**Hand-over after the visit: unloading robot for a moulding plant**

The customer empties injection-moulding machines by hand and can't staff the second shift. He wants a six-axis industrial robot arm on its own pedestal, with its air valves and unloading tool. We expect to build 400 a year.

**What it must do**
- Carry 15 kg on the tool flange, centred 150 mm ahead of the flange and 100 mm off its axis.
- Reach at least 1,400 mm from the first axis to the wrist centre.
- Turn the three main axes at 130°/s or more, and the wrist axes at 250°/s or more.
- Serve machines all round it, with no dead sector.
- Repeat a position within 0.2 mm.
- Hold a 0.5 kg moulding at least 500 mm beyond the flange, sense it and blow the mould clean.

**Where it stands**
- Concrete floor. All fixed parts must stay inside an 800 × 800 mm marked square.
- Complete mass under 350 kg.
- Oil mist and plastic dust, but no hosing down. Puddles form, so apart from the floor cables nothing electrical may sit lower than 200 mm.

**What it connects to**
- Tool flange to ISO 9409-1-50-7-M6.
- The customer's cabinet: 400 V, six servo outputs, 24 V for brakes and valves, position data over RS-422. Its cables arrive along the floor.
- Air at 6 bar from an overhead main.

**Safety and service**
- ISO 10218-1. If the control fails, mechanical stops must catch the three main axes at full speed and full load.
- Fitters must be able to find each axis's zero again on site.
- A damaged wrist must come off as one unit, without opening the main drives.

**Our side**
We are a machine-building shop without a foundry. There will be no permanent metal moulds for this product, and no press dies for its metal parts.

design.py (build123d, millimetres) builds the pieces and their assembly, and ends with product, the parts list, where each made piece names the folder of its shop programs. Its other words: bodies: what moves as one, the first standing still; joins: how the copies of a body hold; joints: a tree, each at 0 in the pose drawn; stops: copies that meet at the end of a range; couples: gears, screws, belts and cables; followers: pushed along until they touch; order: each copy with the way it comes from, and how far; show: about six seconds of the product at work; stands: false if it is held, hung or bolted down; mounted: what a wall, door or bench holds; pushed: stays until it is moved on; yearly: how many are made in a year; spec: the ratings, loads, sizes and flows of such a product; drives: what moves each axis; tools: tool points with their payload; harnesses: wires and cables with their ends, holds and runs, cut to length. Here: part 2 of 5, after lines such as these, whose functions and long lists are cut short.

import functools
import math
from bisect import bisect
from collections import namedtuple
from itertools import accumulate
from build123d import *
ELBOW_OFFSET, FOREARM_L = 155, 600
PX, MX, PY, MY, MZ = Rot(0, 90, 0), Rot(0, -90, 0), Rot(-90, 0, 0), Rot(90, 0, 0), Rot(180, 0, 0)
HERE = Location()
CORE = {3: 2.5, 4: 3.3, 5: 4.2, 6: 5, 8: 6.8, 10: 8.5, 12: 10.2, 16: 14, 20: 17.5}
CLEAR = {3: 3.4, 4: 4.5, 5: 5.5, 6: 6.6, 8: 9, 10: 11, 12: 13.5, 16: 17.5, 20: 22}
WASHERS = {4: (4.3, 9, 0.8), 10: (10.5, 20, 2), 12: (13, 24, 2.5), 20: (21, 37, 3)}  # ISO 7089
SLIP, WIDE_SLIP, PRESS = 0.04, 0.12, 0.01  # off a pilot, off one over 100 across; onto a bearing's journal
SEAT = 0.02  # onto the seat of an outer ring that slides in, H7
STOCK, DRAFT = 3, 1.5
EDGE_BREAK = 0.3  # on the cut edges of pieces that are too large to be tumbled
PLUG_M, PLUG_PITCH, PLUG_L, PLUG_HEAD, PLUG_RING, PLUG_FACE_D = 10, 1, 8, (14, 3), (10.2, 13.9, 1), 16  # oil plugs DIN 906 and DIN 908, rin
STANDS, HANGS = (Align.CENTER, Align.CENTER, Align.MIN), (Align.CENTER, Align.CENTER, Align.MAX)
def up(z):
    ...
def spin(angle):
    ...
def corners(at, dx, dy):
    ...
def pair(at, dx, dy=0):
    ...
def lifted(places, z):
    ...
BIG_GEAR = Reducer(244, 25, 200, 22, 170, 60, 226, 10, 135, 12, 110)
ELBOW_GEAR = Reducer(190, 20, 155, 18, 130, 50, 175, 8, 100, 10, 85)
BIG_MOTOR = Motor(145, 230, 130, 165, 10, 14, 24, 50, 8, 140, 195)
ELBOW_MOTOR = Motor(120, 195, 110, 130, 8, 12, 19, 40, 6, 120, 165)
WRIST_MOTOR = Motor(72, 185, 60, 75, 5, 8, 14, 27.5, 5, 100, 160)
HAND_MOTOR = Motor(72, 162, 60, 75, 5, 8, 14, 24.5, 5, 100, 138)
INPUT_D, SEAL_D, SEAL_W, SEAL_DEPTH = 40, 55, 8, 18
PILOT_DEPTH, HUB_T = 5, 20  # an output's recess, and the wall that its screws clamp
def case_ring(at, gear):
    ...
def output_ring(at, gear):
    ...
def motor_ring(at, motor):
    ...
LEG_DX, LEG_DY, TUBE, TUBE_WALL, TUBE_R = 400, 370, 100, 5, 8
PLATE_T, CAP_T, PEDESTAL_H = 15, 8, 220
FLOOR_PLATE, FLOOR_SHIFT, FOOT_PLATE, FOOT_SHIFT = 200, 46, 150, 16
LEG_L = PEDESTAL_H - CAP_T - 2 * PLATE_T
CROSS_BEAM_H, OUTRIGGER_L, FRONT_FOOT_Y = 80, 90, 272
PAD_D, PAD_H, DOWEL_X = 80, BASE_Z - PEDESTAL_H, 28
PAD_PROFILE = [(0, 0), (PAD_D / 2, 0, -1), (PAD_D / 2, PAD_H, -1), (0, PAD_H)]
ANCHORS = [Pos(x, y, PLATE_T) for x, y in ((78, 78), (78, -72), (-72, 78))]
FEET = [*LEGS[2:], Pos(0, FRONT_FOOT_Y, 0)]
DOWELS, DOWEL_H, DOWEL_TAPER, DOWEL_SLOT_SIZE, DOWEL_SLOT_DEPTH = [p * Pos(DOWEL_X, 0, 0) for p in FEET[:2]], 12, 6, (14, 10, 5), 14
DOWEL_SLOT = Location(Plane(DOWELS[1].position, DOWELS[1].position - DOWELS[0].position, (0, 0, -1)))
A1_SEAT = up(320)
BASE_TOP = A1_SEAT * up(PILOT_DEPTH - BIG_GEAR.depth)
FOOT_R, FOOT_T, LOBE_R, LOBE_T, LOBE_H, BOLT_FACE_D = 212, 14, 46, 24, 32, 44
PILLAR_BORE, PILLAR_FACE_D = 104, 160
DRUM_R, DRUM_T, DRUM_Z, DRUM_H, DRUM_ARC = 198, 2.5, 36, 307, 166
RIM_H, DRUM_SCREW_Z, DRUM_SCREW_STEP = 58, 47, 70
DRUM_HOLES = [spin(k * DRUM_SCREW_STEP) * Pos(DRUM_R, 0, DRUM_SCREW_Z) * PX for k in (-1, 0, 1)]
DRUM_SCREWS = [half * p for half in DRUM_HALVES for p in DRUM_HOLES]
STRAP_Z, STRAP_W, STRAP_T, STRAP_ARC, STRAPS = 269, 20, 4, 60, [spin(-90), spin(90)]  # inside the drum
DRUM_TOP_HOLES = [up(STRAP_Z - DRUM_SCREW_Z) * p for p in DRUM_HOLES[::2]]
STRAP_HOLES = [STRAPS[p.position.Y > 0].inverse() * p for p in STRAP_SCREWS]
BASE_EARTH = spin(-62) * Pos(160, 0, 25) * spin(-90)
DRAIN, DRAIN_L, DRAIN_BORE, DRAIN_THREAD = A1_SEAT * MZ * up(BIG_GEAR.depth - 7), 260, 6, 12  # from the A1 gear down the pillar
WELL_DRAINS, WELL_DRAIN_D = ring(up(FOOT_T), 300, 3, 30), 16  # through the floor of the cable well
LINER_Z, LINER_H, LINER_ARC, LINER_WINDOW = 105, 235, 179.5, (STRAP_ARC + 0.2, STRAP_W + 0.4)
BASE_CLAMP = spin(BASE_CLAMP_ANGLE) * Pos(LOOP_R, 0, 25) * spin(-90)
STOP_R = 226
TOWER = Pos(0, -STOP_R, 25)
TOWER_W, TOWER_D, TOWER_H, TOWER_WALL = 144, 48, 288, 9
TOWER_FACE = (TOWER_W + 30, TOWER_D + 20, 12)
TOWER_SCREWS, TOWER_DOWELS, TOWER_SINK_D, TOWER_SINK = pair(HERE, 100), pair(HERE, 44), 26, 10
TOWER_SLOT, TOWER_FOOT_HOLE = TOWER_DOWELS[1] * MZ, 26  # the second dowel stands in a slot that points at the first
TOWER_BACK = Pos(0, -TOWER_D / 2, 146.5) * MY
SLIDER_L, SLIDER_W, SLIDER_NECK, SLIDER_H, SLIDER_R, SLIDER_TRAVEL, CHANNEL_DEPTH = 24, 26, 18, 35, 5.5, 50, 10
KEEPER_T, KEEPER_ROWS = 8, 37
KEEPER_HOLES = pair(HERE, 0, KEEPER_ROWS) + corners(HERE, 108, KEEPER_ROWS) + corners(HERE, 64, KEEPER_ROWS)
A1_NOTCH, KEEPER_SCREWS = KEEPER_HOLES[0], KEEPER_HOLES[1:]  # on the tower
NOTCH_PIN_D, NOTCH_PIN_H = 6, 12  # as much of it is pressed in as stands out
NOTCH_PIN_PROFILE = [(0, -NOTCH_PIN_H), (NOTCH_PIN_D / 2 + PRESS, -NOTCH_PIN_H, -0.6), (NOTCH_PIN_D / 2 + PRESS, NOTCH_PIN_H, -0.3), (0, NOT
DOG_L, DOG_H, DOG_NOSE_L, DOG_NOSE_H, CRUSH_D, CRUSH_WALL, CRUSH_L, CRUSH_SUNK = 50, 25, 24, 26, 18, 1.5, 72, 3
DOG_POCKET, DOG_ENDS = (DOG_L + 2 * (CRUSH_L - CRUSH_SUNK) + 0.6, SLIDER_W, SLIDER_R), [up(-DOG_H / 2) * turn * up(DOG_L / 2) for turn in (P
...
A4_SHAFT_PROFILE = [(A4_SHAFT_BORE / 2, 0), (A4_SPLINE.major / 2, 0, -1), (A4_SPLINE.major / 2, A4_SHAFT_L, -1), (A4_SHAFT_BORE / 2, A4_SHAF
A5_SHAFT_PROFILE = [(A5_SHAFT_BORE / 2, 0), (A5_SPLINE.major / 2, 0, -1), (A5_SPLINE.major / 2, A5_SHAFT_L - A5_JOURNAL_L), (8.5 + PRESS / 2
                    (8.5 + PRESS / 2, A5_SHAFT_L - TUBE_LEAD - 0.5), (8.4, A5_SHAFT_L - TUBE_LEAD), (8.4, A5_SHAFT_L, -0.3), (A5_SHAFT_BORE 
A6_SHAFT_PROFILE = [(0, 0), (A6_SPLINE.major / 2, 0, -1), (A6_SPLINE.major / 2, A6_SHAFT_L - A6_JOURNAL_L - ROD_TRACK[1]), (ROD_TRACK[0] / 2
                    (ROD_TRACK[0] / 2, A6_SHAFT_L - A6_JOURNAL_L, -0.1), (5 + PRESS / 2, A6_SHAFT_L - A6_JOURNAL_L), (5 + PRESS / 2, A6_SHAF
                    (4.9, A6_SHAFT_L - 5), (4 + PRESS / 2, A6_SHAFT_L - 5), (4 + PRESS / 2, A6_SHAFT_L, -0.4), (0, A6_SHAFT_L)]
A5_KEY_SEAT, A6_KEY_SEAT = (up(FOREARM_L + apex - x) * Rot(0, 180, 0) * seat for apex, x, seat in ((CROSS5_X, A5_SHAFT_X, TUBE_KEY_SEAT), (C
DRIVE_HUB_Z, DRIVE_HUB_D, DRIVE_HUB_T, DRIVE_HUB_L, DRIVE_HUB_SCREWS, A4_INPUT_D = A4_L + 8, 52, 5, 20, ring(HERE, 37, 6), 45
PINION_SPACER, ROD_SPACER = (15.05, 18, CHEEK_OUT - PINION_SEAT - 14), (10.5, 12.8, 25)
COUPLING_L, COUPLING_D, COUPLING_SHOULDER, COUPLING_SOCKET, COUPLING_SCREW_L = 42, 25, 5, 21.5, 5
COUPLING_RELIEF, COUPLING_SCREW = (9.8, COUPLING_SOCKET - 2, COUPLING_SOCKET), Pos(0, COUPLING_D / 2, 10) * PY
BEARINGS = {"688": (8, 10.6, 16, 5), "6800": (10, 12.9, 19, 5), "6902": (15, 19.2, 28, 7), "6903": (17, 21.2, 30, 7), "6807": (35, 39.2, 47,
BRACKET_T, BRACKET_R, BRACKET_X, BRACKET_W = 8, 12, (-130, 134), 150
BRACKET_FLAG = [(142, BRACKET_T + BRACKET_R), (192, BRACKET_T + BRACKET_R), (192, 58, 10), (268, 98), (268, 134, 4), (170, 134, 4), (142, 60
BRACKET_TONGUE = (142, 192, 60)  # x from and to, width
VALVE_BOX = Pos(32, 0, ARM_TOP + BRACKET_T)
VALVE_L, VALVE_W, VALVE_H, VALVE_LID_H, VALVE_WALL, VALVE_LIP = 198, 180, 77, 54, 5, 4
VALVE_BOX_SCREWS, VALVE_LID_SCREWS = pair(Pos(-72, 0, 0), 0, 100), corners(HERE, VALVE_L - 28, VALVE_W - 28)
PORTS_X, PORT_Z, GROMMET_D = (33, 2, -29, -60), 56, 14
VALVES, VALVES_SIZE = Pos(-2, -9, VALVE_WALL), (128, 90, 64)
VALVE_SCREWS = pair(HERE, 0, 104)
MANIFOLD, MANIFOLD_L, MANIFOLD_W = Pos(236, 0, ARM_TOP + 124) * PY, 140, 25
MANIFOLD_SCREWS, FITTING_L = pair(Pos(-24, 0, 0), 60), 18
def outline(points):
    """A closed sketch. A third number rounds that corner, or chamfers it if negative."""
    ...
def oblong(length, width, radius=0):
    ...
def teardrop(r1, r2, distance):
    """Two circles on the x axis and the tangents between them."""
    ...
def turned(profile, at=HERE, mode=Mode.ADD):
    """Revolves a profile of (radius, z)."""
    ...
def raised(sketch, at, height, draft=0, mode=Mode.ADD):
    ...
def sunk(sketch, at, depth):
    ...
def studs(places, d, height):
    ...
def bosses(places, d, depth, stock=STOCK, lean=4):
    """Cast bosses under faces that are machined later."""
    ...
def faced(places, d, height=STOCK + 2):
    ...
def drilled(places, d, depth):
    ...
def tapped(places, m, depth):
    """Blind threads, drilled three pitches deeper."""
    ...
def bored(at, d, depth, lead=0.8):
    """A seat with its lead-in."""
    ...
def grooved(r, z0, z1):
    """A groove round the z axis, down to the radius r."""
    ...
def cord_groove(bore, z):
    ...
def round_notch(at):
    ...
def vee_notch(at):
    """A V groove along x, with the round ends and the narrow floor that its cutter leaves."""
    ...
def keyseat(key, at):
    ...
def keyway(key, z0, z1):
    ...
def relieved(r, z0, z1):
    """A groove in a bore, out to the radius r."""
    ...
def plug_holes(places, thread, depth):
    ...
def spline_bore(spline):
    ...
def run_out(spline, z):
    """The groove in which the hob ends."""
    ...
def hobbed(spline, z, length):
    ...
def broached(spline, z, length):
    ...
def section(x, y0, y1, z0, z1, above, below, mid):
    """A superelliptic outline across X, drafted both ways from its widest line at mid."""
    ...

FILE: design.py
def flowing(rows, plane, mid=0, wall=0, count=12):
    """A smooth loft through rows, by even sections that never overshoot them; with a wall, the room inside it."""
    rows = [(*r[:5], *(r[5] if isinstance(r[5], tuple) else (r[5], r[5]))) for r in rows]
    rates = [[(v - u) / (b[0] - a[0]) for u, v in zip(a, b)] for a, b in zip(rows, rows[1:])]
    slopes = [rates[0], *([2 * p * q / (p + q) if p * q > 0 else 0 for p, q in zip(a, b)] for a, b in zip(rates, rates[1:])), rates[-1]]
    rows = [(r[0], *(r[i] + wall * math.hypot(1, s[i]) * (1 if i % 2 else -1) for i in range(1, 5)), *r[5:]) for r, s in zip(rows, slopes)]
    wires = []
    for i in range(count):
        x = rows[0][0] + (rows[-1][0] - rows[0][0]) * i / (count - 1)
        k = min(bisect([r[0] for r in rows], x), len(rows) - 1) - 1
        h = rows[k + 1][0] - rows[k][0]
        t = (x - rows[k][0]) / h
        row = [(1 + 2 * t) * (1 - t) ** 2 * a + t * (1 - t) ** 2 * h * p + t * t * (3 - 2 * t) * b + t * t * (t - 1) * h * q for a, b, p, q in zip(rows[k], rows[k + 1], slopes[k], slopes[k + 1])]
        wires.append(plane * section(*row, mid))
    return Solid.make_loft(wires)


UPRIGHT = Plane((0, 0, 0), x_dir=(0, 0, 1), z_dir=(0, 1, 0))


def lug(axis, angle, radius, y0, y1):
    """A round-nosed lug on a barrel, drafted both ways from the parting."""
    place = axis * spin(angle) * Pos(radius - 30, 0, 0)
    raised(teardrop(LUG_R + 8, LUG_R, 30), place, y1, DRAFT)
    raised(teardrop(LUG_R + 8, LUG_R, 30), place * MZ, -y0, DRAFT)


def stop_lug(stop):
    """The wedge behind a buffer block, drafted both ways from the parting."""
    seat, half = BUFFER_SEAT - SEAT_STOCK, stop.block.size[0] / 2
    for turn, side, reach in ((HERE, stop.side, 5), (MZ, -stop.side, -SKIRT_Y - 0.5)):
        raised(outline([(-45, side * seat), (half, side * seat, 3), (half, side * (seat + 16), 10), (-64, side * (seat + 46))]), stop.at * turn, reach, DRAFT)


def stop_seat(stop):
    width, height, _ = stop.block.size
    raised(oblong(width + 32, 12, 6), stop.at * Pos(10, stop.side * (BUFFER_SEAT - 6), BUFFER_Y), height, mode=Mode.SUBTRACT)
    drilled([buffer_seat(stop)], 6, BUFFER_THREAD)
    drilled([buffer_seat(stop)], CORE[6], BUFFER_DRILL)


def gauge_hole(gauge, guide):
    """Thread for a cartridge, and at the far end the seat of the feeler's bush."""
    length = (gauge.position - guide.position).length
    tapped([gauge], 8, 12)
    drilled([gauge], CORE[8], length - 8)
    drilled([guide * MZ], BUSH[1], 8)


def drafted_end(at, x):
    """Drafts the end of a casting that lies at x, both ways from the parting z = 0."""
    extrude(at * MY * outline([(x - 3, -100), (x, 0), (x - 3, 100), (x + 20, 100), (x + 20, -100)]), 100, both=True, mode=Mode.SUBTRACT)


def drive_seats(at, gear, motor, case_face, motor_face, front=None):
    """Seats of a main reducer, its lip seal and its motor, on one axis."""
    top = at * up(gear.stand)
    faced([at * MZ], case_face)
    bored(at * MZ, gear.spigot, gear.spigot_h + 2, 1)
    tapped(case_ring(at, gear), gear.case_m, 2 * gear.case_m + 3)
    with BuildSketch(mode=Mode.PRIVATE) as face:
        Circle(motor_face / 2)
        if front:
            split(bisect_by=Plane.YZ.offset(front), keep=Keep.BOTTOM)
            fillet(face.vertices().group_by(Axis.X)[-1], 40)
    raised(face.sketch, top, STOCK + 2, mode=Mode.SUBTRACT)
    bored(top, motor.spigot, 5)
    bored(top * up(-5), SEAL_D, SEAL_DEPTH - 5)
    drilled([top], INPUT_D + 4, 26)
    tapped(motor_ring(top, motor), motor.m, 2 * motor.m)


# ================================================================ castings
@functools.cache
def base_blank():
    with BuildPart() as base:
        for foot in FEET:
            toward = spin(math.degrees(math.atan2(foot.position.Y, foot.position.X)))
            with BuildPart(mode=Mode.PRIVATE) as lobe:
                raised(teardrop(150, LOBE_R, foot.position.length - 90), toward * Pos(90, 0, -STOCK), LOBE_T + STOCK, 3)
                fillet(lobe.edges().group_by(Axis.Z)[-1], 5)
                turned([(0, 0), (LOBE_R - 7, 0), (LOBE_R - 9, LOBE_H + STOCK, 5), (0, LOBE_H + STOCK)], foot)
                Cylinder(DRUM_R - 5, 100, mode=Mode.SUBTRACT)
            add(lobe.part)
        turned([(0, -STOCK), (FOOT_R, -STOCK), (FOOT_R - 1, FOOT_T + 4, 4), (DRUM_R + 4, FOOT_T + 5), (DRUM_R + 3, RIM_H), (DRUM_R - 10, RIM_H, 2), (DRUM_R - 12, FOOT_T, 5),
                (108, FOOT_T, 25), (96, 268), (0, 268)])
        raised(oblong(TOWER_W + 10, TOWER_D + 4, 8), Pos(0, 2.5 - STOP_R, -STOCK), TOWER.position.Z + 2 * STOCK, 3)
        bosses([BASE_CLAMP, BASE_EARTH], 24, 12)
    return base.part


def base_core():
    with BuildPart() as core:
        turned([(0, -40), (110, -40), (112, -STOCK), (112, 1), (97, 14, 12), (84, 237, 3), (PILLAR_BORE / 2 - STOCK, 237), (PILLAR_BORE / 2 - STOCK - 2, 295), (0, 295)])
    return core.part


def make_base():
    with BuildPart() as base:
        add(base_blank())
        add(base_core(), mode=Mode.SUBTRACT)
        faced([MZ], 700)
        faced([BASE_TOP], 200)
        bored(BASE_TOP, BIG_GEAR.output, PILOT_DEPTH)
        drilled([BASE_TOP], PILLAR_BORE, 32)
        faced([BASE_TOP * up(-PILOT_DEPTH - HUB_T) * MZ], PILLAR_FACE_D)
        drilled(lifted(output_ring(A1_SEAT, BIG_GEAR), HUB_T), CLEAR[12], HUB_T)
        turned([(DRUM_R, DRUM_Z - 1), (DRUM_R + 20, DRUM_Z - 1), (DRUM_R + 20, 60), (DRUM_R, 60)], mode=Mode.SUBTRACT)
        raised(oblong(*TOWER_FACE), TOWER * Pos(0, -8, 0), 12, mode=Mode.SUBTRACT)
        drilled([TOWER * p for p in TOWER_SCREWS], CLEAR[16], 30)
        faced([TOWER * p * up(-TOWER.position.Z) for p in TOWER_SCREWS], TOWER_SINK_D, TOWER_SINK)
        faced(lifted(FEET, LOBE_H), BOLT_FACE_D)
        drilled(lifted(FEET, LOBE_H), CLEAR[20], LOBE_H)
        drilled([p * MZ for p in DOWELS], 10, 45)
        sunk(oblong(*DOWEL_SLOT_SIZE), DOWEL_SLOT, DOWEL_SLOT_DEPTH)
        drilled(WELL_DRAINS, WELL_DRAIN_D, FOOT_T)
        drilled([TOWER * p for p in TOWER_DOWELS], 10, 30)
        faced([BASE_CLAMP, BASE_EARTH], SPOT_D)
        tapped([BASE_CLAMP], 8, 14)
        tapped([BASE_EARTH], 6, 11)
        drilled(lifted(DRUM_SCREWS, 1), 5, 15)
    return base.part


@functools.cache
def tower_blank():
    back = Pos(0, -TOWER_D / 2 - 2, TOWER_H / 2) * PY
    with BuildPart() as tower:
        raised(oblong(TOWER_W + 2, TOWER_H + 2 * STOCK + 2, 4), back * up(TOWER_D + 2) * MZ, TOWER_D + 2, DRAFT)
        with BuildPart(mode=Mode.PRIVATE) as room:
            raised(oblong(TOWER_W - 2 * TOWER_WALL + 2, TOWER_H - 44, 10), back * up(TOWER_D + 2) * MZ, TOWER_D - TOWER_WALL, 2)
            fillet(room.edges().group_by(Axis.Y)[0], 4)
        add(room.part, mode=Mode.SUBTRACT)
    return tower.part


def make_stop_tower():
    top = up(TOWER_H)
    with BuildPart() as tower:
        add(tower_blank())
        faced([MZ, top], 200)
        faced([TOWER_BACK], 400)
        sunk(oblong(2 * SLIDER_TRAVEL + SLIDER_L, SLIDER_W, SLIDER_R), top, CHANNEL_DEPTH)
        tapped([top * p for p in KEEPER_SCREWS], 6, 10)
        drilled([top * A1_NOTCH], NOTCH_PIN_D, NOTCH_PIN_H + 2)
        drilled([p * MZ for p in TOWER_SCREWS], 16, TOWER_FOOT_HOLE)
        drilled([p * MZ for p in TOWER_DOWELS], 10, TOWER_FOOT_HOLE)
        sunk(oblong(*DOWEL_SLOT_SIZE), TOWER_SLOT, TOWER_FOOT_HOLE)
        drilled([TOWER_BACK * p for p in BOX_SCREWS], 6, TOWER_WALL)
        drilled([TOWER_BACK * BOX_ENTRY], BOX_ENTRY_D, TOWER_WALL + 3)
    return tower.part


def tray(length, width, height, radius, wall, posts, post_r, draft=DRAFT, edge=5):
    """A cast box that opens toward +z, with screw posts along its walls and stock on its rim."""
    rim = up(height + 2) * MZ
    with BuildSketch() as mouth:
        RectangleRounded(length - 2 * wall, width - 2 * wall, radius - wall + 1)
        for post in posts:
            x, y = post.position.X, post.position.Y
            reach = 20 if abs(y) > width / 2 - 20 else 0
            with Locations((x + math.copysign(10, x), y + math.copysign(reach / 2, y))):
                RectangleRounded(2 * post_r + 20, 2 * post_r + reach, post_r - 1, mode=Mode.SUBTRACT)
    with BuildPart() as box:
        raised(oblong(length, width, radius), rim, height + 2, draft)
        fillet(box.edges().group_by(Axis.Z)[0], edge)
        raised(mouth.sketch, rim, height + 2 - wall, draft, Mode.SUBTRACT)
    return box.part


@functools.cache
def junction_box_blank():
    with BuildPart() as box:
        add(tray(BOX_W, BOX_H, BOX_D, BOX_R, BOX_WALL, corners(HERE, BOX_W - 20, BOX_H - 20), 6, BOX_DRAFT))
        for side in pair(up(BOX_D + 2) * MZ, BOX_W - 19):
            raised(oblong(11, 32, 4), side * up(BOX_D - 2) * MZ, BOX_D - 2, 0)
        bosses([BOARD * p for p in BOARD_HOLES], 9, 9, 0)
        bosses([EARTH * p for p in EARTH_HOLES], 13, 12, 0)
    return box.part


def make_junction_box():
    with BuildPart() as box:
        add(junction_box_blank())
        faced([up(BOX_D)], 400)
        tapped(LID_SCREWS, 4, 10)
        tapped([BOARD * p for p in BOARD_HOLES], 3, 8)
        tapped([EARTH * p for p in EARTH_HOLES], 6, 11)
        drilled(lifted(BOX_SCREWS, BOX_WALL), CLEAR[6], BOX_WALL)
        drilled([BOX_ENTRY * up(BOX_WALL)], BOX_ENTRY_D, BOX_WALL)
        drilled([DRIP * p for p in DRIP_HOLES], 4, BOX_WALL + 1)
        for inlet in (POWER_INLET, SIGNAL_INLET):
            raised(oblong(INLET_L + 6, INLET_W + 6, 6), inlet, 5, mode=Mode.SUBTRACT)
            sunk(oblong(*INLET_CUT, 5.5), inlet, 10)
            drilled([inlet * p for p in INLET_HOLES], 4, 10)
        raised(oblong(DATA_FLANGE + 6, DATA_FLANGE + 6, 6), DATA_INLET, 5, mode=Mode.SUBTRACT)
        drilled([DATA_INLET], DATA_CUT, 10)
        drilled([DATA_INLET * p for p in DATA_HOLES], 3, 10)
    return box.part


def collar(inset, z):
    """The wall round the A1 motor, which runs on to the shoulder."""
    return up(z) * teardrop(COLLAR_R - inset, 52 - inset, 190)


@functools.cache
def column_blank():
    with BuildPart() as column:
        extrude(collar(0, 400), 220)
        for side in (1, -1):
            extrude(MY * outline(COLLAR_TOP), 150, dir=(0, side, -math.radians(DRAFT)), mode=Mode.SUBTRACT)
        turned(DISH_PROFILE)
        for shape in (RIM_PAD, DOG_HUMP):
            with BuildPart(mode=Mode.PRIVATE) as rim_pad:
                turned(RIM_PAD_PROFILE)
                raised(outline(shape), up(DISH_Z), 50, mode=Mode.INTERSECT)
            add(rim_pad.part)
        with BuildPart(mode=Mode.PRIVATE) as rib:
            raised(oblong(*DISH_RIB_SIZE), DISH_RIB * MZ, 20, -20)
            fillet(rib.faces().sort_by_distance(DISH_RIB.position)[0].edges(), 4)
        add(rib.part)
        add(flowing(NECK_ROWS, UPRIGHT))
        turned(SHOULDER_PROFILE, A2_AXIS)
        lug(A2_AXIS, A2_GAUGE_ANGLE - 90, A2_POST_R, GAUGE_LUG_Y, 30 + STOCK)
        for stop in A2_STOPS:
            stop_lug(stop)
        raised(oblong(*TYPE_PAD_SIZE), TYPE_PAD, TYPE_PAD_W, DRAFT)
        turned(SHOULDER_RECESS, A2_AXIS, Mode.SUBTRACT)
        for place in SHOULDER_RIBS:
            raised(oblong(*SHOULDER_RIB_SIZE), place, SHOULDER_RIB_H, 3)
        turned(A2_CHAMBER, A2_AXIS, Mode.SUBTRACT)
        studs([up(317)], 500, DISH_Z - 317)
        raised(oblong(SLOT_PAD_W, SLOT_PAD_L, 12), SLOT_PAD * up(-32), 32 + STOCK)
        bosses([DISH_CLAMP, BRANCH_CLAMP], 24, 30)
        bosses([A1_GAUGE], 30, 16, lean=20)
    return column.part


@functools.cache
def column_core():
    """The room under the dish, in the neck and in the collar, with the cable window."""
    with BuildPart() as core:
        add(flowing(NECK_ROWS, UPRIGHT, wall=NECK_WALL))
        with Locations(up(300)):
            Cylinder(140, 400, align=STANDS, mode=Mode.SUBTRACT)
        extrude(MY * up(-230) * outline(NECK_WINDOW), 330)
        extrude(collar(COLLAR_WALL, A1_MOTOR.position.Z + STOCK), 220)
        with Locations(A2_AXIS):
            Cylinder(SHOULDER_R + 1, 500, mode=Mode.SUBTRACT)
        turned(UNDER_DISH)
        turned(A1_CHAMBER)
        with Locations(TURN_CLAMP * up(STOCK)):
            Cone(17, 13, 62, align=HANGS, mode=Mode.SUBTRACT)
        sunk(oblong(*DOG_PAD), Pos(3, 0, 0) * DOG * up(STOCK), DOG_H + 13)
        raised(oblong(DOG_POCKET[0] - 2 * STOCK, DOG_POCKET[1] - 2 * STOCK, 6), DOG * up(STOCK - DOG_H), DOG_H + 1)
        with Locations(A1_GUIDE):
            Cone(9, 12, 36, align=STANDS, mode=Mode.SUBTRACT)
    return core.part


def make_column():
    with BuildPart() as column:
        add(column_blank())
        add(column_core(), mode=Mode.SUBTRACT)
        for seat, front in ((A1_SEAT, A1_FACE_FRONT), (A2_SEAT, None)):
            drive_seats(seat, BIG_GEAR, BIG_MOTOR, CASE_FACE_D, MOTOR_FACE_D, front)
        drilled([COLLAR_HOLE * up(2)], COLLAR_HOLE_D, 20)
        drilled(SHOULDER_HOLES, 10, 18)
        drilled(DISH_HOLES, 6, 30)
        raised(oblong(SLOT_PAD_W + 4, SLOT_PAD_L + 4, 12), SLOT_PAD, 8, mode=Mode.SUBTRACT)
        sunk(oblong(*SLOT_SIZE), SLOT_CUT, SLOT_DEPTH)
        tapped([SLOT * p for p in SLOT_SCREWS], 6, 11)
        faced([DISH_CLAMP, BRANCH_CLAMP, TURN_CLAMP, A1_GAUGE, A2_GAUGE], SPOT_D)
        raised(oblong(TOWER_W + 6, TOWER_D + 6, 10), DOG, 8, mode=Mode.SUBTRACT)
        sunk(oblong(*DOG_POCKET), DOG * up(8), DOG_H + 8)
        tapped([DOG * p for p in KEEPER_HOLES], 6, 14)
        tapped([DISH_CLAMP, BRANCH_CLAMP, TURN_CLAMP], 8, 14)
        gauge_hole(A1_GAUGE, A1_GUIDE)
        gauge_hole(A2_GAUGE, A2_GUIDE)
        for stop in A2_STOPS:
            stop_seat(stop)
        plug_holes(lifted(COLUMN_PLUGS, 2), 16, 44)
        plug_holes(DECK_PLUGS, 16, 66)
    return column.part


@functools.cache
def link_blank():
    with BuildPart() as link:
        add(flowing(LINK_ROWS, UPRIGHT, LINK_PARTING))
        for z, r, seat, gear in LINK_HUBS:
            face = gear.output / 2 + 14
            turned([(0, 72), (face, 72), (face + 1, 80, 3), (r - 2, 82, 12), (r, -LINK_PARTING), (r - 3, 198, r - 108), (101, 200), (100, LINK_BACK + STOCK), (0, LINK_BACK + STOCK)], up(z) * MY)
        for post in POSTS:
            raised(teardrop(*POST_LUG), post * up(STOCK) * MZ, POST_LUG_H, -5)
        bosses(LINK_BOSSES, 24, 14, BOSS_STOCK, 15)
        with BuildPart(mode=Mode.PRIVATE) as holder:
            bosses([HOLDER_BOSS], 26, 26, BOSS_STOCK, 7)
            faced([LINK_HOLDER], 80, 30)
        add(holder.part)
    return link.part


@functools.cache
def link_core():
    with BuildPart() as core:
        add(flowing(LINK_ROWS, UPRIGHT, LINK_PARTING, LINK_WALL))
        for z, r, seat, gear in LINK_HUBS:
            turned([(0, 103), (84, 103, 4), (90, 95, 4), (r - 13, 95, 8), (r - 14, 186, r - 112), (LINK_MOUTH_D / 2, 187, 3), (LINK_MOUTH_D / 2, 210), (LINK_MOUTH_D / 2 - 2, 240), (0, 240)], up(z) * MY)
        with Locations(*LINK_BOSSES, HOLDER_BOSS * Pos(-4, 0, 10)):
            Cone(13, 18, 32, align=HANGS, mode=Mode.SUBTRACT)
    return core.part


def make_link_arm():
    with BuildPart() as link:
        add(link_blank())
        add(link_core(), mode=Mode.SUBTRACT)
        for z, r, seat, gear in LINK_HUBS:
            face = seat * up(PILOT_DEPTH - gear.depth)
            heads = lifted(output_ring(seat, gear), HUB_T)
            faced([face], 2 * r)
            bored(face, gear.output, PILOT_DEPTH)
            drilled([face], HUB_HOLE, 30)
            faced(heads, WASHER_FACE_D)
            drilled(heads, CLEAR[gear.out_m], HUB_T)
        faced(LINK_COVERS, 204)
        tapped([cover * p for cover in LINK_COVERS for p in LINK_COVER_HOLES], 5, 10)
        faced(POST_FACES, POST_FACE_D)
        faced(LINK_BOSSES, SPOT_D, BOSS_STOCK + 1)
        for post in POSTS:
            bored(post, POST_D, POST_SUNK)
        tapped([LINK_EARTH], 6, 13)
        tapped([*LINK_CLAMPS, LINK_HOLDER], 8, 14)
    return link.part

@functools.cache
def arm_blank():
    belt_box = LINE * Pos(BELT_BOX_X, 0, 0)
    with BuildPart() as arm:
        add(flowing(ARM_ROWS, Plane.XZ))
        turned(ELBOW_PROFILE, PY)
        turned([(0, -30), (60, -30), (66, -ARM_FLANGE_T - STOCK), (ARM_FLANGE_D / 2, -ARM_FLANGE_T - 2), (ARM_FLANGE_D / 2, 5), (0, 5)], ARM_FACE)
        drafted_end(LINE * PY, ARM_FACE.position.X + 4.5)
        for turn, reach in ((MY, -BELT_BOX_Y[0]), (PY, BELT_BOX_Y[1] + STOCK)):
            raised(oblong(BELT_BOX_W + 10, BELT_BOX_H + 6, 12), belt_box * turn, reach, 1.1)
            raised(oblong(60, 82, 6), Pos(A6_MOTOR.position) * Pos(30 - STOCK - 1, 0, 0) * turn, 40, DRAFT)
            for x in ARM_PADS_X:
                raised(oblong(ARM_PAD_L, 56, 4), Pos(x, 0, ARM_TOP + STOCK - 27) * turn, ARM_PAD_W / 2, DRAFT)
            raised(oblong(26, 24, 4), Pos(ARM_CLAMP.position) * up(12 - STOCK) * turn, 12, DRAFT)
        lug(PY, 90, A3_POST_R, GAUGE_LUG_Y, 6 + STOCK)
        for stop in A3_STOPS:
            stop_lug(stop)
        turned(A3_CHAMBER, PY, Mode.SUBTRACT)
    return arm.part


@functools.cache
def arm_core():
    mouth = oblong(BELT_BOX_W - 2 * BELT_BOX_WALL, BELT_BOX_H - 16, 5)
    with BuildPart() as core:
        add(flowing(ARM_ROWS, Plane.XZ, wall=ARM_WALL))
        with Locations(PY):
            Cylinder(ELBOW_R - 1, 200, mode=Mode.SUBTRACT)
        with Locations(LINE * Pos(-77, 0, 0)):
            Box(100, 200, 300, mode=Mode.SUBTRACT)
        with BuildPart(mode=Mode.PRIVATE) as belt_room:
            raised(mouth, BELT_RIM * up(STOCK) * MZ, BELT_BOX_Y[1] + STOCK - BELT_BOX_Y[0] - 8)
            fillet(belt_room.edges().group_by(Axis.Y)[0], 4)
        add(belt_room.part)
        raised(mouth, BELT_RIM * up(STOCK), 25, 5)
        turned([(0, -200), (23, -198), (23, -100), (20.5, -100), (20.5, -20), (0, -20)], LINE * PX)
        turned([(0, 240), (50, 240), (58, 258), (58, 320), (0, 324)], LINE * PX)
    return core.part


def tension_slots(seat):
    """Place, length and width of the slot for a belt motor's spigot, and of the two that run through it for the screws."""
    middle, pitch = TENSION_SLOT * seat, WRIST_MOTOR.circle / math.sqrt(2)
    return [(middle, TENSION_HOLE_D + TENSION_TRAVEL, TENSION_HOLE_D), *((p, pitch + CLEAR[5] + TENSION_TRAVEL, CLEAR[5]) for p in pair(middle, 0, pitch))]


def make_arm_housing():
    with BuildPart() as arm:
        add(arm_blank())
        add(arm_core(), mode=Mode.SUBTRACT)
        drive_seats(A3_SEAT, ELBOW_GEAR, ELBOW_MOTOR, A3_CASE_FACE_D, A3_MOTOR_FACE_D)
        faced([ARM_FACE], 170, 8)
        bored(ARM_FACE, ARM_PILOT_D, PILOT_DEPTH)
        turned([(ARM_NECK_D / 2, -ARM_FLANGE_T), (90, -ARM_FLANGE_T), (90, -ARM_FLANGE_T - 6), (ARM_NECK_D / 2, -ARM_FLANGE_T - 6)], ARM_FACE, Mode.SUBTRACT)
        drilled([ARM_FACE * p for p in WRIST_SCREWS], CLEAR[6], ARM_FLANGE_T)
        for seat, side in ((A4_MOTOR, 1), (A5_MOTOR, -1)):
            raised(oblong(8, BELT_BOX_H + 10), Pos(seat.position.X + 4 * side, MOTOR_FACE_Y, ELBOW_OFFSET) * PY, 100, mode=Mode.SUBTRACT)
            for place, length, width in tension_slots(seat):
                sunk(oblong(length, width, width / 2), place, BELT_BOX_WALL + 2)
        faced([A6_MOTOR], 130)
        bored(A6_MOTOR, HAND_MOTOR.spigot, 5)
        tapped(motor_ring(A6_MOTOR, HAND_MOTOR), 5, 10)
        far, near = (BEARINGS[hub.bearing][2] for hub in HUBS)
        drilled(HUB_MOUTHS[:1], far, HUB_L)
        drilled(HUB_MOUTHS[:1], far + HUB_LEAD, HUB_SUNK)
        bored(HUB_MOUTHS[1], near, (HUB_MOUTHS[1].position - HUBS[1].floor.position).length, 0.5)
        for hub, seat in zip(HUBS, (far, near)):
            drilled([hub.floor], seat - 2 * HUB_SHOULDER, 6)
            faced([hub.floor * up(HUB_STACK)], seat + 2 * SNAP_GROOVE[0], SNAP_GROOVE[1])
        faced([BELT_RIM], 150)
        drilled([BELT_RIM * p for p in BELT_COVER_HOLES], 4, 12)
        drilled([ARM_FACE * WRIST_DOWEL], 6, ARM_FLANGE_T)
        for stop in A3_STOPS:
            stop_seat(stop)
        drilled(lifted(TOOLING_HOLES, 45), 6, 120)
        faced([Pos(x, 0, ARM_TOP) for x in ARM_PADS_X], 90)
        tapped(LOAD_SCREWS, 8, 18)
        faced([ARM_CLAMP, A3_GAUGE], SPOT_D + 4)
        drilled([ARM_CLAMP], 8, 20)
        gauge_hole(A3_GAUGE, A3_GUIDE)
        plug_holes(lifted(ARM_PLUGS, 2), 16, 57)
    return arm.part


def make_wrist_body():
    with BuildPart() as body:
        turned(BODY_PROFILE)
        tapped([p * MZ for p in WRIST_SCREWS], 6, 15)
        drilled(lifted(A4_CASE_SCREWS, BODY_SEAT), CLEAR[6], BODY_WEB)
        drilled([WRIST_DOWEL * MZ], 6, 12)
        drilled([A4_GAUGE], 8, 8)
    return body.part


def cheek(inset=0):
    """Outline of a fork cheek and its cover."""
    with BuildSketch() as sketch:
        Circle(CHEEK_R - inset)
        Rectangle(-CHEEK_BACK - inset, 2 * (CHEEK_R - inset), align=(Align.MAX, Align.CENTER))
        fillet(sketch.vertices().group_by(Axis.X)[0], 24 - inset)
    return sketch.sketch


@functools.cache
def fork_blank():
    drafted = [(-80, CHEEK_IN + 1), (0, CHEEK_IN - 1), (80, CHEEK_IN + 1), (80, CHEEK_OUT + 2), (0, CHEEK_OUT + 4), (-80, CHEEK_OUT + 2)]
    with BuildPart() as fork:
        turned([(0, 8), (76, 8), (76, -8, 10), (62, -54), (0, -54)], A4_FACE)
        drafted_end(spin(180), 7.5 - A4_FACE.position.X)
        extrude(MY * outline(WEDGE), CHEEK_IN + 3, both=True)
        for side, turn in ((1, PY), (-1, MY)):
            with BuildPart(mode=Mode.PRIVATE) as plate:
                raised(cheek(), turn * up(50), 30)
                if side < 0:
                    raised(teardrop(22, 12, 30), turn * Pos(A5_GAUGE_R - 30, 0, 50), 30)
                extrude(PX * outline([(z, side * y) for z, y in drafted]), 250, both=True, mode=Mode.INTERSECT)
            add(plate.part)
            turned([(0, BOSS_IN - 1), (60, BOSS_IN - 1, 4), (63, CHEEK_IN + 4), (0, CHEEK_IN + 4)], turn)
        gap = [(-70, BOSS_IN + 1), (0, BOSS_IN - 0.8), (70, BOSS_IN + 1)]
        extrude(PX * outline(gap + [(z, -y) for z, y in gap[::-1]]), 66, both=True, mode=Mode.SUBTRACT)
    return fork.part


def fork_cores():
    with BuildPart() as gears:
        extrude(MY * outline(GEAR_ROOM), GEAR_ROOM_Y, both=True)
        fillet(gears.edges().group_by(Axis.Y)[0] + gears.edges().group_by(Axis.Y)[-1], 4)
        with Locations(*A5_BUFFERS):
            Cone(6, 9, BUFFER_BOSS_H, align=HANGS, mode=Mode.SUBTRACT)
        with Locations(*(A4_FACE * p for p in A4_OUT_SCREWS[1::3])):
            Cone(8, 10, SCREW_BOSS_H, align=HANGS, mode=Mode.SUBTRACT)
        for at in (CROSS5 * up(40), CROSS6 * up(40), A4_FACE * up(-25)):
            turned([(0, 0), (19, 0), (19, 60), (0, 62)], at)
    with BuildPart() as pivot:
        turned([(0, -103), (40, -100), (40, 100), (0, 103)], PY)
    return [gears.part, pivot.part]


def make_fork():
    with BuildPart() as fork:
        add(fork_blank())
        add(fork_cores(), mode=Mode.SUBTRACT)
        faced([A4_FACE * up(3)], 160, 10)
        bored(A4_FACE * up(3), A4_FLANGE_D, 3, 0.5)
        drilled([A4_FACE], SLEEVE_FLANGE, 3)
        bored(A4_FACE * up(-3), SLEEVE_D, 13, 0.5)
        tapped([A4_FACE * p for p in A4_OUT_SCREWS], 5, 11)
        for face in CHEEKS:
            raised(oblong(320, 160), face * Pos(CHEEK_BACK + 159, 0, 0), 12, mode=Mode.SUBTRACT)
            tapped([face * p for p in COVER_HOLES], 4, 7.5)
            tapped([face * TENSIONER], 5, 7.5)
        for cross in (CROSS5, CROSS6):
            drilled([cross * up(CHEEK_OUT)], CARTRIDGE_FLANGE, CARTRIDGE_T)
            bored(cross * up(CHEEK_OUT - CARTRIDGE_T), CARTRIDGE_D, 18, 0.5)
            tapped([cross * p * up(-CARTRIDGE_T) for p in CARTRIDGE_HOLES], 4, 8.5)
        bored(CHEEKS[0], BEARINGS["61816"][2] - 2 * PRESS, 12)
        drilled([CHEEKS[0]], 95, 28)
        drilled([CHEEKS[1]], A5_FLANGE_D + 1, A5_FLANGE_T)
        bored(CHEEKS[1] * up(-A5_FLANGE_T), A5_CASE_D, 20)
        tapped([A5_FACE * p for p in A5_CASE_SCREWS], 4, 10)
        drilled([A5_GAUGE], 8, 15)
        tapped(A5_BUFFERS, 4, 6.5)
        nose = 3 + BEARINGS["688"][3] + END_FLOAT + NOSE_SHIM[2]
        drilled([NOSE_SEAT * up(3)], NOSE_DRILL, nose)
        drilled([NOSE_SEAT * up(3)], BEARINGS["688"][2] + SEAT, nose - UNREAMED)
        faced(FORK_PLUGS, PLUG_FACE_D)
        drilled(FORK_PLUGS, PLUG_M, 14)
    return fork.part


@functools.cache
def swing_blank():
    with BuildPart() as swing:
        studs([PY * up(-SWING_Y - 4)], 2 * SWING_R, 2 * SWING_Y + 8)
        for side in (90, -90):
            drafted_end(spin(side), SWING_Y + 4)
        turned([(0, 10), (38, 10), (40, 62, 10), (NOSE_R, 76, 8), (NOSE_R, NOSE_X + 4), (0, NOSE_X + 4)], PX)
        drafted_end(HERE, NOSE_X + 4)
    return swing.part


def swing_core():
    with BuildPart() as core:
        turned([(0, SWING_FLOOR + 2), (26.5, SWING_FLOOR + 2), (26.5, 75), (0, 77)], PY)
        turned([(0, 5), (23, 5), (23, 42, 4), (31, 50, 4), (31, 66, 4), (35, 76, 4), (35, 140), (0, 142)], PX)
    return core.part


def make_swing_housing():
    with BuildPart() as swing:
        add(swing_blank())
        add(swing_core(), mode=Mode.SUBTRACT)
        faced([PY * up(SWING_Y), MY * up(SWING_Y)], 2 * SWING_R + 4)
        bored(PY * up(SWING_Y), SWING_BORE, SWING_Y - SWING_FLOOR, 0.5)
        tapped([PY * p for p in TRUNNION_HOLES], 4, 10)
        bored(MY * up(SWING_Y), A5_OUT_D, PILOT_DEPTH)
        drilled([A5_FACE * p * up(8) for p in A5_OUT_SCREWS], CLEAR[6], 8)
        faced([A6_SEAT], 110)
        bored(A6_SEAT, A6_CASE_D, 26)
        tapped([A6_SEAT * p for p in A6_CASE_SCREWS], 4, 10)
        raised(oblong(*A5_NOTCH_FLAT), A5_NOTCH, STOCK, mode=Mode.SUBTRACT)
        vee_notch(A5_NOTCH)
        faced(SWING_PLUGS, PLUG_FACE_D)
        drilled(SWING_PLUGS, PLUG_M, 18)
    return swing.part


@functools.cache
def wrist_cover_blank():
    with BuildPart() as cover:
        raised(cheek(), up(-2), COVER_HEIGHT + 2, 3)
        fillet(cover.edges().group_by(Axis.Z)[-1], 11)
        with BuildPart(mode=Mode.PRIVATE) as room:
            raised(cheek(COVER_WALL), up(-2), COVER_HEIGHT + 2 - COVER_WALL, 3)
            fillet(room.edges().group_by(Axis.Z)[-1], 7)
            with Locations(*lifted(COVER_HOLES, -2)):
                Cone(6.5, 8, COVER_HEIGHT, align=STANDS, mode=Mode.SUBTRACT)
        add(room.part, mode=Mode.SUBTRACT)
        raised(oblong(112, 66, 5), Pos(-88, 0, COVER_HEIGHT), 1, 20)
    return cover.part


def make_wrist_cover():
    with BuildPart() as cover:
        add(wrist_cover_blank())
        faced([MZ], 500)
        faced(lifted(COVER_HOLES, COVER_GRIP), 8, 20)
        drilled(lifted(COVER_HOLES, COVER_GRIP), CLEAR[4], 20)
    return cover.part


def valve_wall(turn, along, z):
    """A place on a drafted wall of the valve box; turn 0 is the front wall."""
    reach = (VALVE_W if turn % 180 else VALVE_L) / 2
    return spin(turn) * Pos(reach, along, VALVE_H + 2) * Rot(0, DRAFT, 0) * up(z - VALVE_H - 2) * PX


GROMMETS = [*(valve_wall(90, -x, PORT_Z) for x in PORTS_X), valve_wall(90, -66, 34), valve_wall(0, 22, 30)]
BOX_CLAMP = valve_wall(90, 12, 14)
VALVE_VENT = valve_wall(180, 0, 44)  # the valves exhaust into the box


def lipped_tray(height, draft, edge):
    with BuildPart() as box:
        raised(oblong(VALVE_L + 2 * VALVE_LIP, VALVE_W + 2 * VALVE_LIP, 16), up(height + 2) * MZ, 7, 3)
        sunk(oblong(VALVE_L - 6, VALVE_W - 6, 12), up(height + 2), 8)
        add(tray(VALVE_L, VALVE_W, height, 14, VALVE_WALL, VALVE_LID_SCREWS, 6, draft, edge))
    return box.part


def valve_box_blank():
    return lipped_tray(VALVE_H, DRAFT, 4)


def valve_lid_blank():
    return lipped_tray(VALVE_LID_H, 5, 6)


def make_valve_box():
    with BuildPart() as box:
        add(valve_box_blank())
        faced([up(VALVE_H)], 320)
        tapped(lifted(VALVE_LID_SCREWS, VALVE_H), 5, 12)
        drilled(lifted(VALVE_BOX_SCREWS, VALVE_WALL), CLEAR[6], VALVE_WALL)
        drilled([VALVE_BOX.inverse() * p * up(BRACKET_T + VALVE_WALL) for p in LOAD_SCREWS[2:]], CLEAR[8], VALVE_WALL)
        drilled([VALVES * p for p in VALVE_SCREWS], 4, VALVE_WALL)
        drilled([BOX_CLAMP * up(1)], CLEAR[8], VALVE_WALL + 2)
        drilled([VALVE_VENT * up(1)], PLUG_M, VALVE_WALL + 2)
        drilled(lifted(GROMMETS, 1), GROMMET_D, VALVE_WALL + 2)
    return box.part


def make_valve_lid():
    with BuildPart() as lid:
        add(valve_lid_blank())
        faced([up(VALVE_LID_H)], 320)
        drilled(lifted(VALVE_LID_SCREWS, VALVE_LID_H), CLEAR[5], VALVE_LID_H)
        drilled([p * MZ for p in VALVE_LID_SCREWS], 10, 4)
    return lid.part


# ================================================================ plates, tubes and sheet
def make_floor_plate():
    with BuildPart() as plate:
        raised(oblong(FLOOR_PLATE, FLOOR_PLATE, 3), HERE, PLATE_T)
        drilled(ANCHORS, 18, PLATE_T)
    return plate.part


def make_foot_plate():
    with BuildPart() as plate:
        raised(oblong(FOOT_PLATE, FOOT_PLATE, 3), HERE, PLATE_T)
    return plate.part


def make_leg_cap():
    with BuildPart() as cap:
        raised(oblong(TUBE, TUBE, TUBE_R), HERE, CAP_T)
        drilled([up(CAP_T)], CLEAR[20], CAP_T)  # vent
    return cap.part


def box_tube(width, height, length):
    with BuildPart() as tube:
        raised(oblong(width, height, TUBE_R), HERE, length)
        raised(oblong(width - 2 * TUBE_WALL, height - 2 * TUBE_WALL, TUBE_R - TUBE_WALL), HERE, length, mode=Mode.SUBTRACT)
    return tube.part


def make_leg():
    return box_tube(TUBE, TUBE, LEG_L)


def make_side_beam():
    return box_tube(TUBE, TUBE, LEG_DY - TUBE)


def make_cross_beam():
    return box_tube(CROSS_BEAM_H, TUBE, LEG_DX - TUBE)


def make_outrigger():
    return box_tube(TUBE, CROSS_BEAM_H, OUTRIGGER_L)


def make_drum_half():
    with BuildPart() as drum:
        with BuildSketch(Plane.XZ.rotated((0, 0, -DRUM_ARC / 2))):
            with Locations((DRUM_R, DRUM_Z)):
                Rectangle(DRUM_T, DRUM_H, align=Align.MIN)
        revolve(axis=Axis.Z, revolution_arc=DRUM_ARC)
        chamfer(drum.faces().filter_by(GeomType.CYLINDER).edges(), EDGE_BREAK)
        drilled(lifted(DRUM_HOLES + DRUM_TOP_HOLES, 3), CLEAR[5], 5)
    return drum.part


def make_drum_liner():
    with BuildPart() as liner:
        for (arc, height), z, mode in (((LINER_ARC, LINER_H), LINER_Z + LINER_H / 2, Mode.ADD), (LINER_WINDOW, STRAP_Z, Mode.SUBTRACT)):
            with BuildSketch(Plane.XZ.rotated((0, 0, -arc / 2))):
                with Locations((DRUM_R - STRAP_T / 2, z)):
                    Rectangle(STRAP_T, height)
            revolve(axis=Axis.Z, revolution_arc=arc, mode=mode)
    return liner.part


def make_drum_strap():
    with BuildPart() as strap:
        with BuildSketch(Plane.XZ.rotated((0, 0, -STRAP_ARC / 2))):
            with Locations((DRUM_R - STRAP_T / 2, STRAP_Z)):
                Rectangle(STRAP_T, STRAP_W)
        revolve(axis=Axis.Z, revolution_arc=STRAP_ARC)
        drilled(lifted(STRAP_HOLES, 1), 5, STRAP_T + 2)
    return strap.part


def keeper_outline():
    with BuildSketch() as sketch:
        RectangleRounded(TOWER_W, TOWER_D, 4)
        RectangleRounded(2 * SLIDER_TRAVEL + SLIDER_L + 2, SLIDER_NECK + 1, 1, mode=Mode.SUBTRACT)
    return sketch.sketch


def make_stop_keeper():
    with BuildPart() as keeper:
        extrude(keeper_outline(), KEEPER_T)
        drilled(lifted(KEEPER_HOLES, KEEPER_T), CLEAR[6], KEEPER_T)
    return keeper.part


def make_crush_tube():
    return washer(CRUSH_D - 2 * CRUSH_WALL, CRUSH_D, CRUSH_L)


def make_drain_pipe():
    return washer(DRAIN_BORE, 10, DRAIN_L)


def make_belt_cover():
    with BuildPart() as cover:
        raised(oblong(BELT_BOX_W, BELT_BOX_H, 8), HERE, BELT_COVER_T)
        studs(pair(HERE, BELT_BOX_W), 2 * EAR_R, BELT_COVER_T)
        faced([HERE], SIGHT_D)
        faced(BELT_COVER_HOLES, CLEAR[4])
    return cover.part


def nut_plate_outline():
    with BuildSketch() as sketch:
        RectangleRounded(NUT_PLATE, NUT_PLATE, 5)
        Circle(NUT_PLATE_BORE / 2, mode=Mode.SUBTRACT)
    return sketch.sketch


def make_nut_plate():
    with BuildPart() as plate:
        extrude(nut_plate_outline(), NUT_PLATE_T)
        faced(motor_ring(HERE, WRIST_MOTOR), 5)
    return plate.part


def make_box_lid():
    with BuildPart() as lid:
        raised(oblong(BOX_W, BOX_H / 2 - 1, 6), HERE, LID_T)
        drilled(lifted(LID_HOLES, LID_T), CLEAR[4], LID_T)
    return lid.part


def make_drip_cover():
    with BuildPart() as cover:
        raised(oblong(*DRIP_SIZE), HERE, DRIP_T)
        faced(DRIP_HOLES, CLEAR[4])
    return cover.part


def make_box_gasket():
    with BuildPart() as gasket:
        raised(oblong(BOX_W, BOX_H, BOX_R), HERE, GASKET_T)
        drilled(lifted(LID_SCREWS, GASKET_T - BOX_D), LID_SPACER_D - 0.4, GASKET_T)
    return gasket.part


def make_wrist_gasket():
    with BuildSketch() as room:
        add(cheek(COVER_WALL))
        with Locations(*COVER_HOLES):
            Circle(7, mode=Mode.SUBTRACT)
    with BuildPart() as gasket:
        raised(cheek(), HERE, WRIST_GASKET_T)
        raised(room.sketch, HERE, WRIST_GASKET_T, mode=Mode.SUBTRACT)
        faced(COVER_HOLES, WASHERS[4][1] - 0.4)  # grips its washers
    return gasket.part


def make_resolver_board():
    with BuildPart() as board:
        raised(oblong(BOARD_W, BOARD_H), HERE, BOARD_T)
        drilled(lifted(BOARD_HOLES, BOARD_T), 3.2, BOARD_T)
    return board.part


def bend_section(t, r):
    """A square bend of inner radius r, from the flat at the origin toward -u and up."""
    with BuildSketch() as sketch:
        with Locations((0, r + t)):
            Circle(r + t)
            Circle(r, mode=Mode.SUBTRACT)
            Rectangle(r + t, r + t, align=Align.MAX, mode=Mode.INTERSECT)
    return sketch.sketch


def slot_cover_foot():
    half = [(SLOT_PAD_W / 2, COVER_EDGE, 6), (SLOT_PAD_W / 2, COVER_WALL_Y - COVER_T)]
    with BuildSketch() as foot:
        add(outline(half + [(-p[0], *p[1:]) for p in half[::-1]]))
        with Locations(*SLOT_SCREWS):
            Circle(CLEAR[6] / 2, mode=Mode.SUBTRACT)
    return foot.sketch


def slot_cover_wall():
    w = SLOT_PAD_W / 2
    with BuildSketch() as wall:
        top = [(SHELF * Pos(side * SHELF_L / 2, 0, -drop * COVER_T)).position for side, drop in ((1, 4), (1, 2), (-1, 2), (-1, 4))]
        add(outline([(w, 2 * COVER_T), (w, 30, 6), *((p.X, p.Z) for p in top), (-w, 30, 6), (-w, 2 * COVER_T)]))
        with Locations((WALL_CLAMP.position.X, WALL_CLAMP.position.Z)):
            Circle(CLEAR[8] / 2, mode=Mode.SUBTRACT)
    return wall.sketch


def slot_cover_shelf():
    with BuildSketch() as shelf:
        add(outline([(SHELF_L / 2, 0), (SHELF_L / 2, SHELF_W, 5), (-SHELF_L / 2, SHELF_W, 5), (-SHELF_L / 2, 0)]))
        with Locations(SHELF.inverse() * COLUMN_INLET):
            RectangleRounded(*INLET_CUT, 3, mode=Mode.SUBTRACT)
    return shelf.sketch


def make_slot_cover():
    with BuildPart() as cover:
        extrude(slot_cover_foot(), COVER_T)
        extrude(Pos(0, COVER_WALL_Y - COVER_T, 0) * spin(180) * (Plane.YZ * bend_section(COVER_T, COVER_T)), SLOT_PAD_W / 2, both=True)
        raised(slot_cover_wall(), Pos(0, COVER_WALL_Y + COVER_T, 0) * MY, COVER_T)
        extrude(SHELF * Rot(0, 180, 0) * (Plane.YZ * bend_section(COVER_T, COVER_T)), SHELF_L / 2, both=True)
        raised(slot_cover_shelf(), SHELF * up(-COVER_T), COVER_T)
        drilled([COLUMN_INLET * p for p in INLET_HOLES], 4, COVER_T)
        drilled([WALL_CLAMP], CLEAR[8], COVER_T)
    return cover.part


def make_link_cover():
    with BuildPart() as cover:
        Cylinder(LINK_COVER_D / 2, LINK_COVER_T, align=STANDS)
        drilled(lifted(LINK_COVER_HOLES, LINK_COVER_T), CLEAR[5], LINK_COVER_T)
    return cover.part


def bracket_foot():
    (x0, x1), w, (root, tip, tongue) = BRACKET_X, BRACKET_W / 2, BRACKET_TONGUE
    with BuildSketch() as foot:
        add(outline([(x0, -w, 8), (x1, -w, 8), (x1, BRACKET_R + 6, 3), (root, BRACKET_R + 6, 3), (root, BRACKET_R), (tip, BRACKET_R), (tip, tongue, 8), (x1, w, 8), (x0, w, 8)]))
        with Locations(*lifted(LOAD_SCREWS, -ARM_TOP)):
            Circle(CLEAR[8] / 2, mode=Mode.SUBTRACT)
    return foot.sketch


def make_valve_bracket():
    root, tip, _ = BRACKET_TONGUE
    with BuildPart() as bracket:
        extrude(bracket_foot(), BRACKET_T)
        extrude(Pos(root, BRACKET_R, 0) * (Plane.YZ * bend_section(BRACKET_T, BRACKET_R)), tip - root)
        raised(outline(BRACKET_FLAG), MY, BRACKET_T)
        bend = bracket.faces().filter_by(GeomType.CYLINDER).filter_by(lambda face: face.axis_of_rotation.is_parallel(Axis.X))
        rims = [edge for face in (*bracket.faces().filter_by(Axis.Z).sort_by(SortBy.AREA)[-2:], *bracket.faces().filter_by(Axis.Y).sort_by(SortBy.AREA)[-2:], *bend) for edge in face.outer_wire().edges()]
        chamfer([edge for edge in rims if rims.count(edge) == 1], EDGE_BREAK)
        drilled([up(-ARM_TOP) * VALVE_BOX * p for p in VALVE_BOX_SCREWS], 6, BRACKET_T)
        drilled([up(-ARM_TOP) * MANIFOLD * p for p in MANIFOLD_SCREWS], 5, BRACKET_T)
    return bracket.part


# ================================================================ turned and milled pieces
def plain_turned(profile):
    with BuildPart() as piece:
        turned(profile)
    return piece.part


def make_pad():
    with BuildPart() as pad:
        turned(PAD_PROFILE)
        drilled([up(PAD_H)], 20, PAD_H)
        drilled([Pos(DOWEL_X, 0, PAD_H)], 10, PAD_H)
    return pad.part


def two_flats(across, top, height):
    with Locations(*pair(up(top), 0, across + 20)):
        Box(40, 20, height, align=HANGS, mode=Mode.SUBTRACT)


def make_stop_dog():
    with BuildPart() as dog:
        raised(oblong(DOG_L, SLIDER_W - 0.2, 2), up(0.2 - DOG_H), DOG_H - 0.2)
        raised(oblong(DOG_NOSE_L, SLIDER_NECK, SLIDER_NECK / 2), HERE, DOG_NOSE_H)
        drilled(DOG_ENDS, CRUSH_D + 0.5, CRUSH_SUNK)
    return dog.part


def make_stop_slider():
    with BuildPart() as slider:
        raised(oblong(SLIDER_L, SLIDER_W - 0.2, SLIDER_R), HERE, SLIDER_H)
        two_flats(SLIDER_NECK, SLIDER_H, SLIDER_H - CHANNEL_DEPTH + 0.2)
    return slider.part


def make_stop_post():
    with BuildPart() as post:
        turned(POST_PROFILE)
        round_notch(up(POST_L))
    return post.part


def crush_block(block):
    with BuildPart() as piece:
        with Locations((0, -block.screw)):
            Box(*block.size, align=STANDS)
        faced([HERE], BUFFER_SLEEVE_D, BUFFER_GRIP)
        faced([up(BUFFER_GRIP - 0.2)], 12, block.size[2])
    return piece.part


def make_stop_buffer():
    return crush_block(ELBOW_BLOCK)


def make_shoulder_buffer():
    return crush_block(SHOULDER_BLOCK)


def make_notch_pin():
    with BuildPart() as pin:
        turned(NOTCH_PIN_PROFILE)
        round_notch(up(NOTCH_PIN_H))
    return pin.part

def make_gauge_cartridge():
    with BuildPart() as cartridge:
        turned(GAUGE_PROFILE)
        drilled([up(GAUGE_H)], BUSH[1], GAUGE_H - GAUGE_FLOOR)
    return cartridge.part


def feeler(axis):
    (head, head_h), length = FEELER_HEAD, FEELER_L[axis - 1]
    return plain_turned([(0, 0), (head / 2, 0), (head / 2, -head_h), (FEELER_D / 2, -head_h), (FEELER_D / 2, -length, -FEELER_POINT), (0, -length)])


def make_a1_feeler():
    return feeler(1)


def make_a2_feeler():
    return feeler(2)


def make_a3_feeler():
    return feeler(3)


def make_a4_feeler():
    return feeler(4)


def make_a5_feeler():
    return feeler(5)


def make_a6_feeler():
    return feeler(6)


def make_bearing_sleeve():
    with BuildPart() as sleeve:
        turned(SLEEVE_PROFILE)
        grooved(*cord_groove(*SLEEVE_CORD))
    return sleeve.part


def spacer_profile(bore, outside, length):
    return [(bore / 2, 0), (outside / 2, 0, -0.2), (outside / 2, length, -0.2), (bore / 2, length)]


def make_pinion_spacer():
    return plain_turned(spacer_profile(*PINION_SPACER))


def make_rod_spacer():
    return plain_turned(spacer_profile(*ROD_SPACER))


def make_pinion_cartridge():
    with BuildPart() as cartridge:
        turned(CARTRIDGE_PROFILE)
        grooved(*cord_groove(*CARTRIDGE_CORD))
        drilled(CARTRIDGE_HOLES, CLEAR[4], CARTRIDGE_T)
    return cartridge.part


def make_trunnion():
    with BuildPart() as trunnion:
        turned(TRUNNION_PROFILE)
        grooved(*cord_groove(*TRUNNION_CORD))
        faced(lifted(TRUNNION_HOLES, TRUNNION_GRIP), 8, 6)
        drilled(lifted(TRUNNION_HOLES, TRUNNION_GRIP), CLEAR[4], TRUNNION_GRIP)
    return trunnion.part


def make_seal_ring():
    with BuildPart() as seal_ring:
        turned(SEAL_RING_PROFILE)
        faced(lifted(A6_CASE_SCREWS, SEAL_RING_GRIP), 8, 7)
        drilled(lifted(A6_CASE_SCREWS, SEAL_RING_GRIP), CLEAR[4], SEAL_RING_GRIP)
        drilled([A6_GAUGE], 8, 21)
    return seal_ring.part


def make_tool_flange():
    with BuildPart() as flange:
        turned(FLANGE_PROFILE)
        tapped(FLANGE_HOLES[1:], 6, 12)
        drilled(FLANGE_HOLES[:1], 6, FLANGE_T)  # dowel hole, H7
        drilled(FLANGE_SCREWS, 8, FLANGE_T - FLANGE_GRIP)
        drilled(FLANGE_SCREWS, CLEAR[4], FLANGE_T)
        vee_notch(A6_NOTCH)
    return flange.part


def make_a4_shaft():
    with BuildPart() as shaft:
        turned(A4_SHAFT_PROFILE)
        for start, groove in ((0, SPLINE_L), (A4_SHAFT_L - SPLINE_L, A4_SHAFT_L - SPLINE_L - RUN_OUT)):
            grooved(*run_out(A4_SPLINE, groove))
            hobbed(A4_SPLINE, start, SPLINE_L)
    return shaft.part


def make_a5_shaft():
    with BuildPart() as shaft:
        turned(A5_SHAFT_PROFILE)
        grooved(*run_out(A5_SPLINE, SPLINE_L))
        hobbed(A5_SPLINE, 0, SPLINE_L)
        keyseat(TUBE_KEY, A5_KEY_SEAT)
    return shaft.part


def make_a6_shaft():
    with BuildPart() as shaft:
        turned(A6_SHAFT_PROFILE)
        turned([(0, 0), (CENTRE_HOLE * math.tan(math.radians(30)), 0), (0, -CENTRE_HOLE)], up(A6_SHAFT_L), Mode.SUBTRACT)
        grooved(*run_out(A6_SPLINE, ROD_SPLINE_L))
        hobbed(A6_SPLINE, 0, ROD_SPLINE_L)
        keyseat(GEAR_KEY, A6_KEY_SEAT)
    return shaft.part


def coupling_profile():
    r = spline_bore(A6_SPLINE) / 2
    return [(r, 0), (COUPLING_D / 2, 0, -0.5), (COUPLING_D / 2, COUPLING_L, -0.5), (r, COUPLING_L, -0.4)]


def make_coupling():
    with BuildPart() as coupling:
        turned(coupling_profile())
        faced([HERE], HAND_MOTOR.shaft, COUPLING_SOCKET)
        relieved(*COUPLING_RELIEF)
        keyway(PULLEY_KEY, 0, COUPLING_RELIEF[1])
        broached(A6_SPLINE, 0, COUPLING_L)
        drilled([COUPLING_SCREW], 4, COUPLING_D / 2)
    return coupling.part


def drive_hub_profile():
    r, recess, rim = spline_bore(A4_SPLINE) / 2, (A4_INPUT_D + SEAT) / 2, DRIVE_HUB_D / 2
    return [(r, 0), (recess, 0), (recess, -3, -0.5), (rim, -3, -0.5), (rim, DRIVE_HUB_T, -0.5), (15.5, DRIVE_HUB_T), (15.5, DRIVE_HUB_L, -0.5), (r, DRIVE_HUB_L, -0.8)]


def make_a4_drive_hub():
    with BuildPart() as hub:
        turned(drive_hub_profile())
        broached(A4_SPLINE, 0, DRIVE_HUB_L)
        faced(DRIVE_HUB_SCREWS, CLEAR[3], DRIVE_HUB_T)
    return hub.part


def tip_radius(teeth):
    return round(teeth * BELT_PITCH / math.pi / 2 - 0.57, 2)


def pulley_profile():
    r, flange, neck = tip_radius(PULLEY_Z), PULLEY_FLANGE / 2, PULLEY_COLLAR / 2
    return [(PULLEY_BORE / 2, 0, -0.3), (neck, 0), (neck, 2), (flange, 2, -0.4), (flange, PULLEY_L - TEETH_W), (r, PULLEY_L - TEETH_W), (r, PULLEY_L), (PULLEY_BORE / 2, PULLEY_L, -0.3)]


def hub_outside(hub):
    """Journal, shoulder and toothed rim of a shaft pulley."""
    (bore, split, *_), r = BEARINGS[hub.bearing], tip_radius(SHAFT_PULLEY_Z)
    journal, shoulder = (bore + PRESS) / 2, split / 2 - 0.1
    return [(journal, -HUB_L, -0.4), (journal, -HUB_SUNK), (shoulder, -HUB_SUNK), (shoulder, 3), (r, 3), (r, HUB_END, -0.3)]


def a4_pulley_profile():
    r = spline_bore(A4_SPLINE) / 2
    return [(r, -HUB_L, -0.3), *hub_outside(HUBS[0]), (r, HUB_END, -0.4)]


def a5_pulley_profile():
    r, (room, depth) = spline_bore(A5_SPLINE) / 2, COUPLING_ROOM
    return [(r, depth - HUB_L), (room / 2, depth - HUB_L), (room / 2, -HUB_L, -0.5), *hub_outside(HUBS[1]), (r, HUB_END, -0.8)]
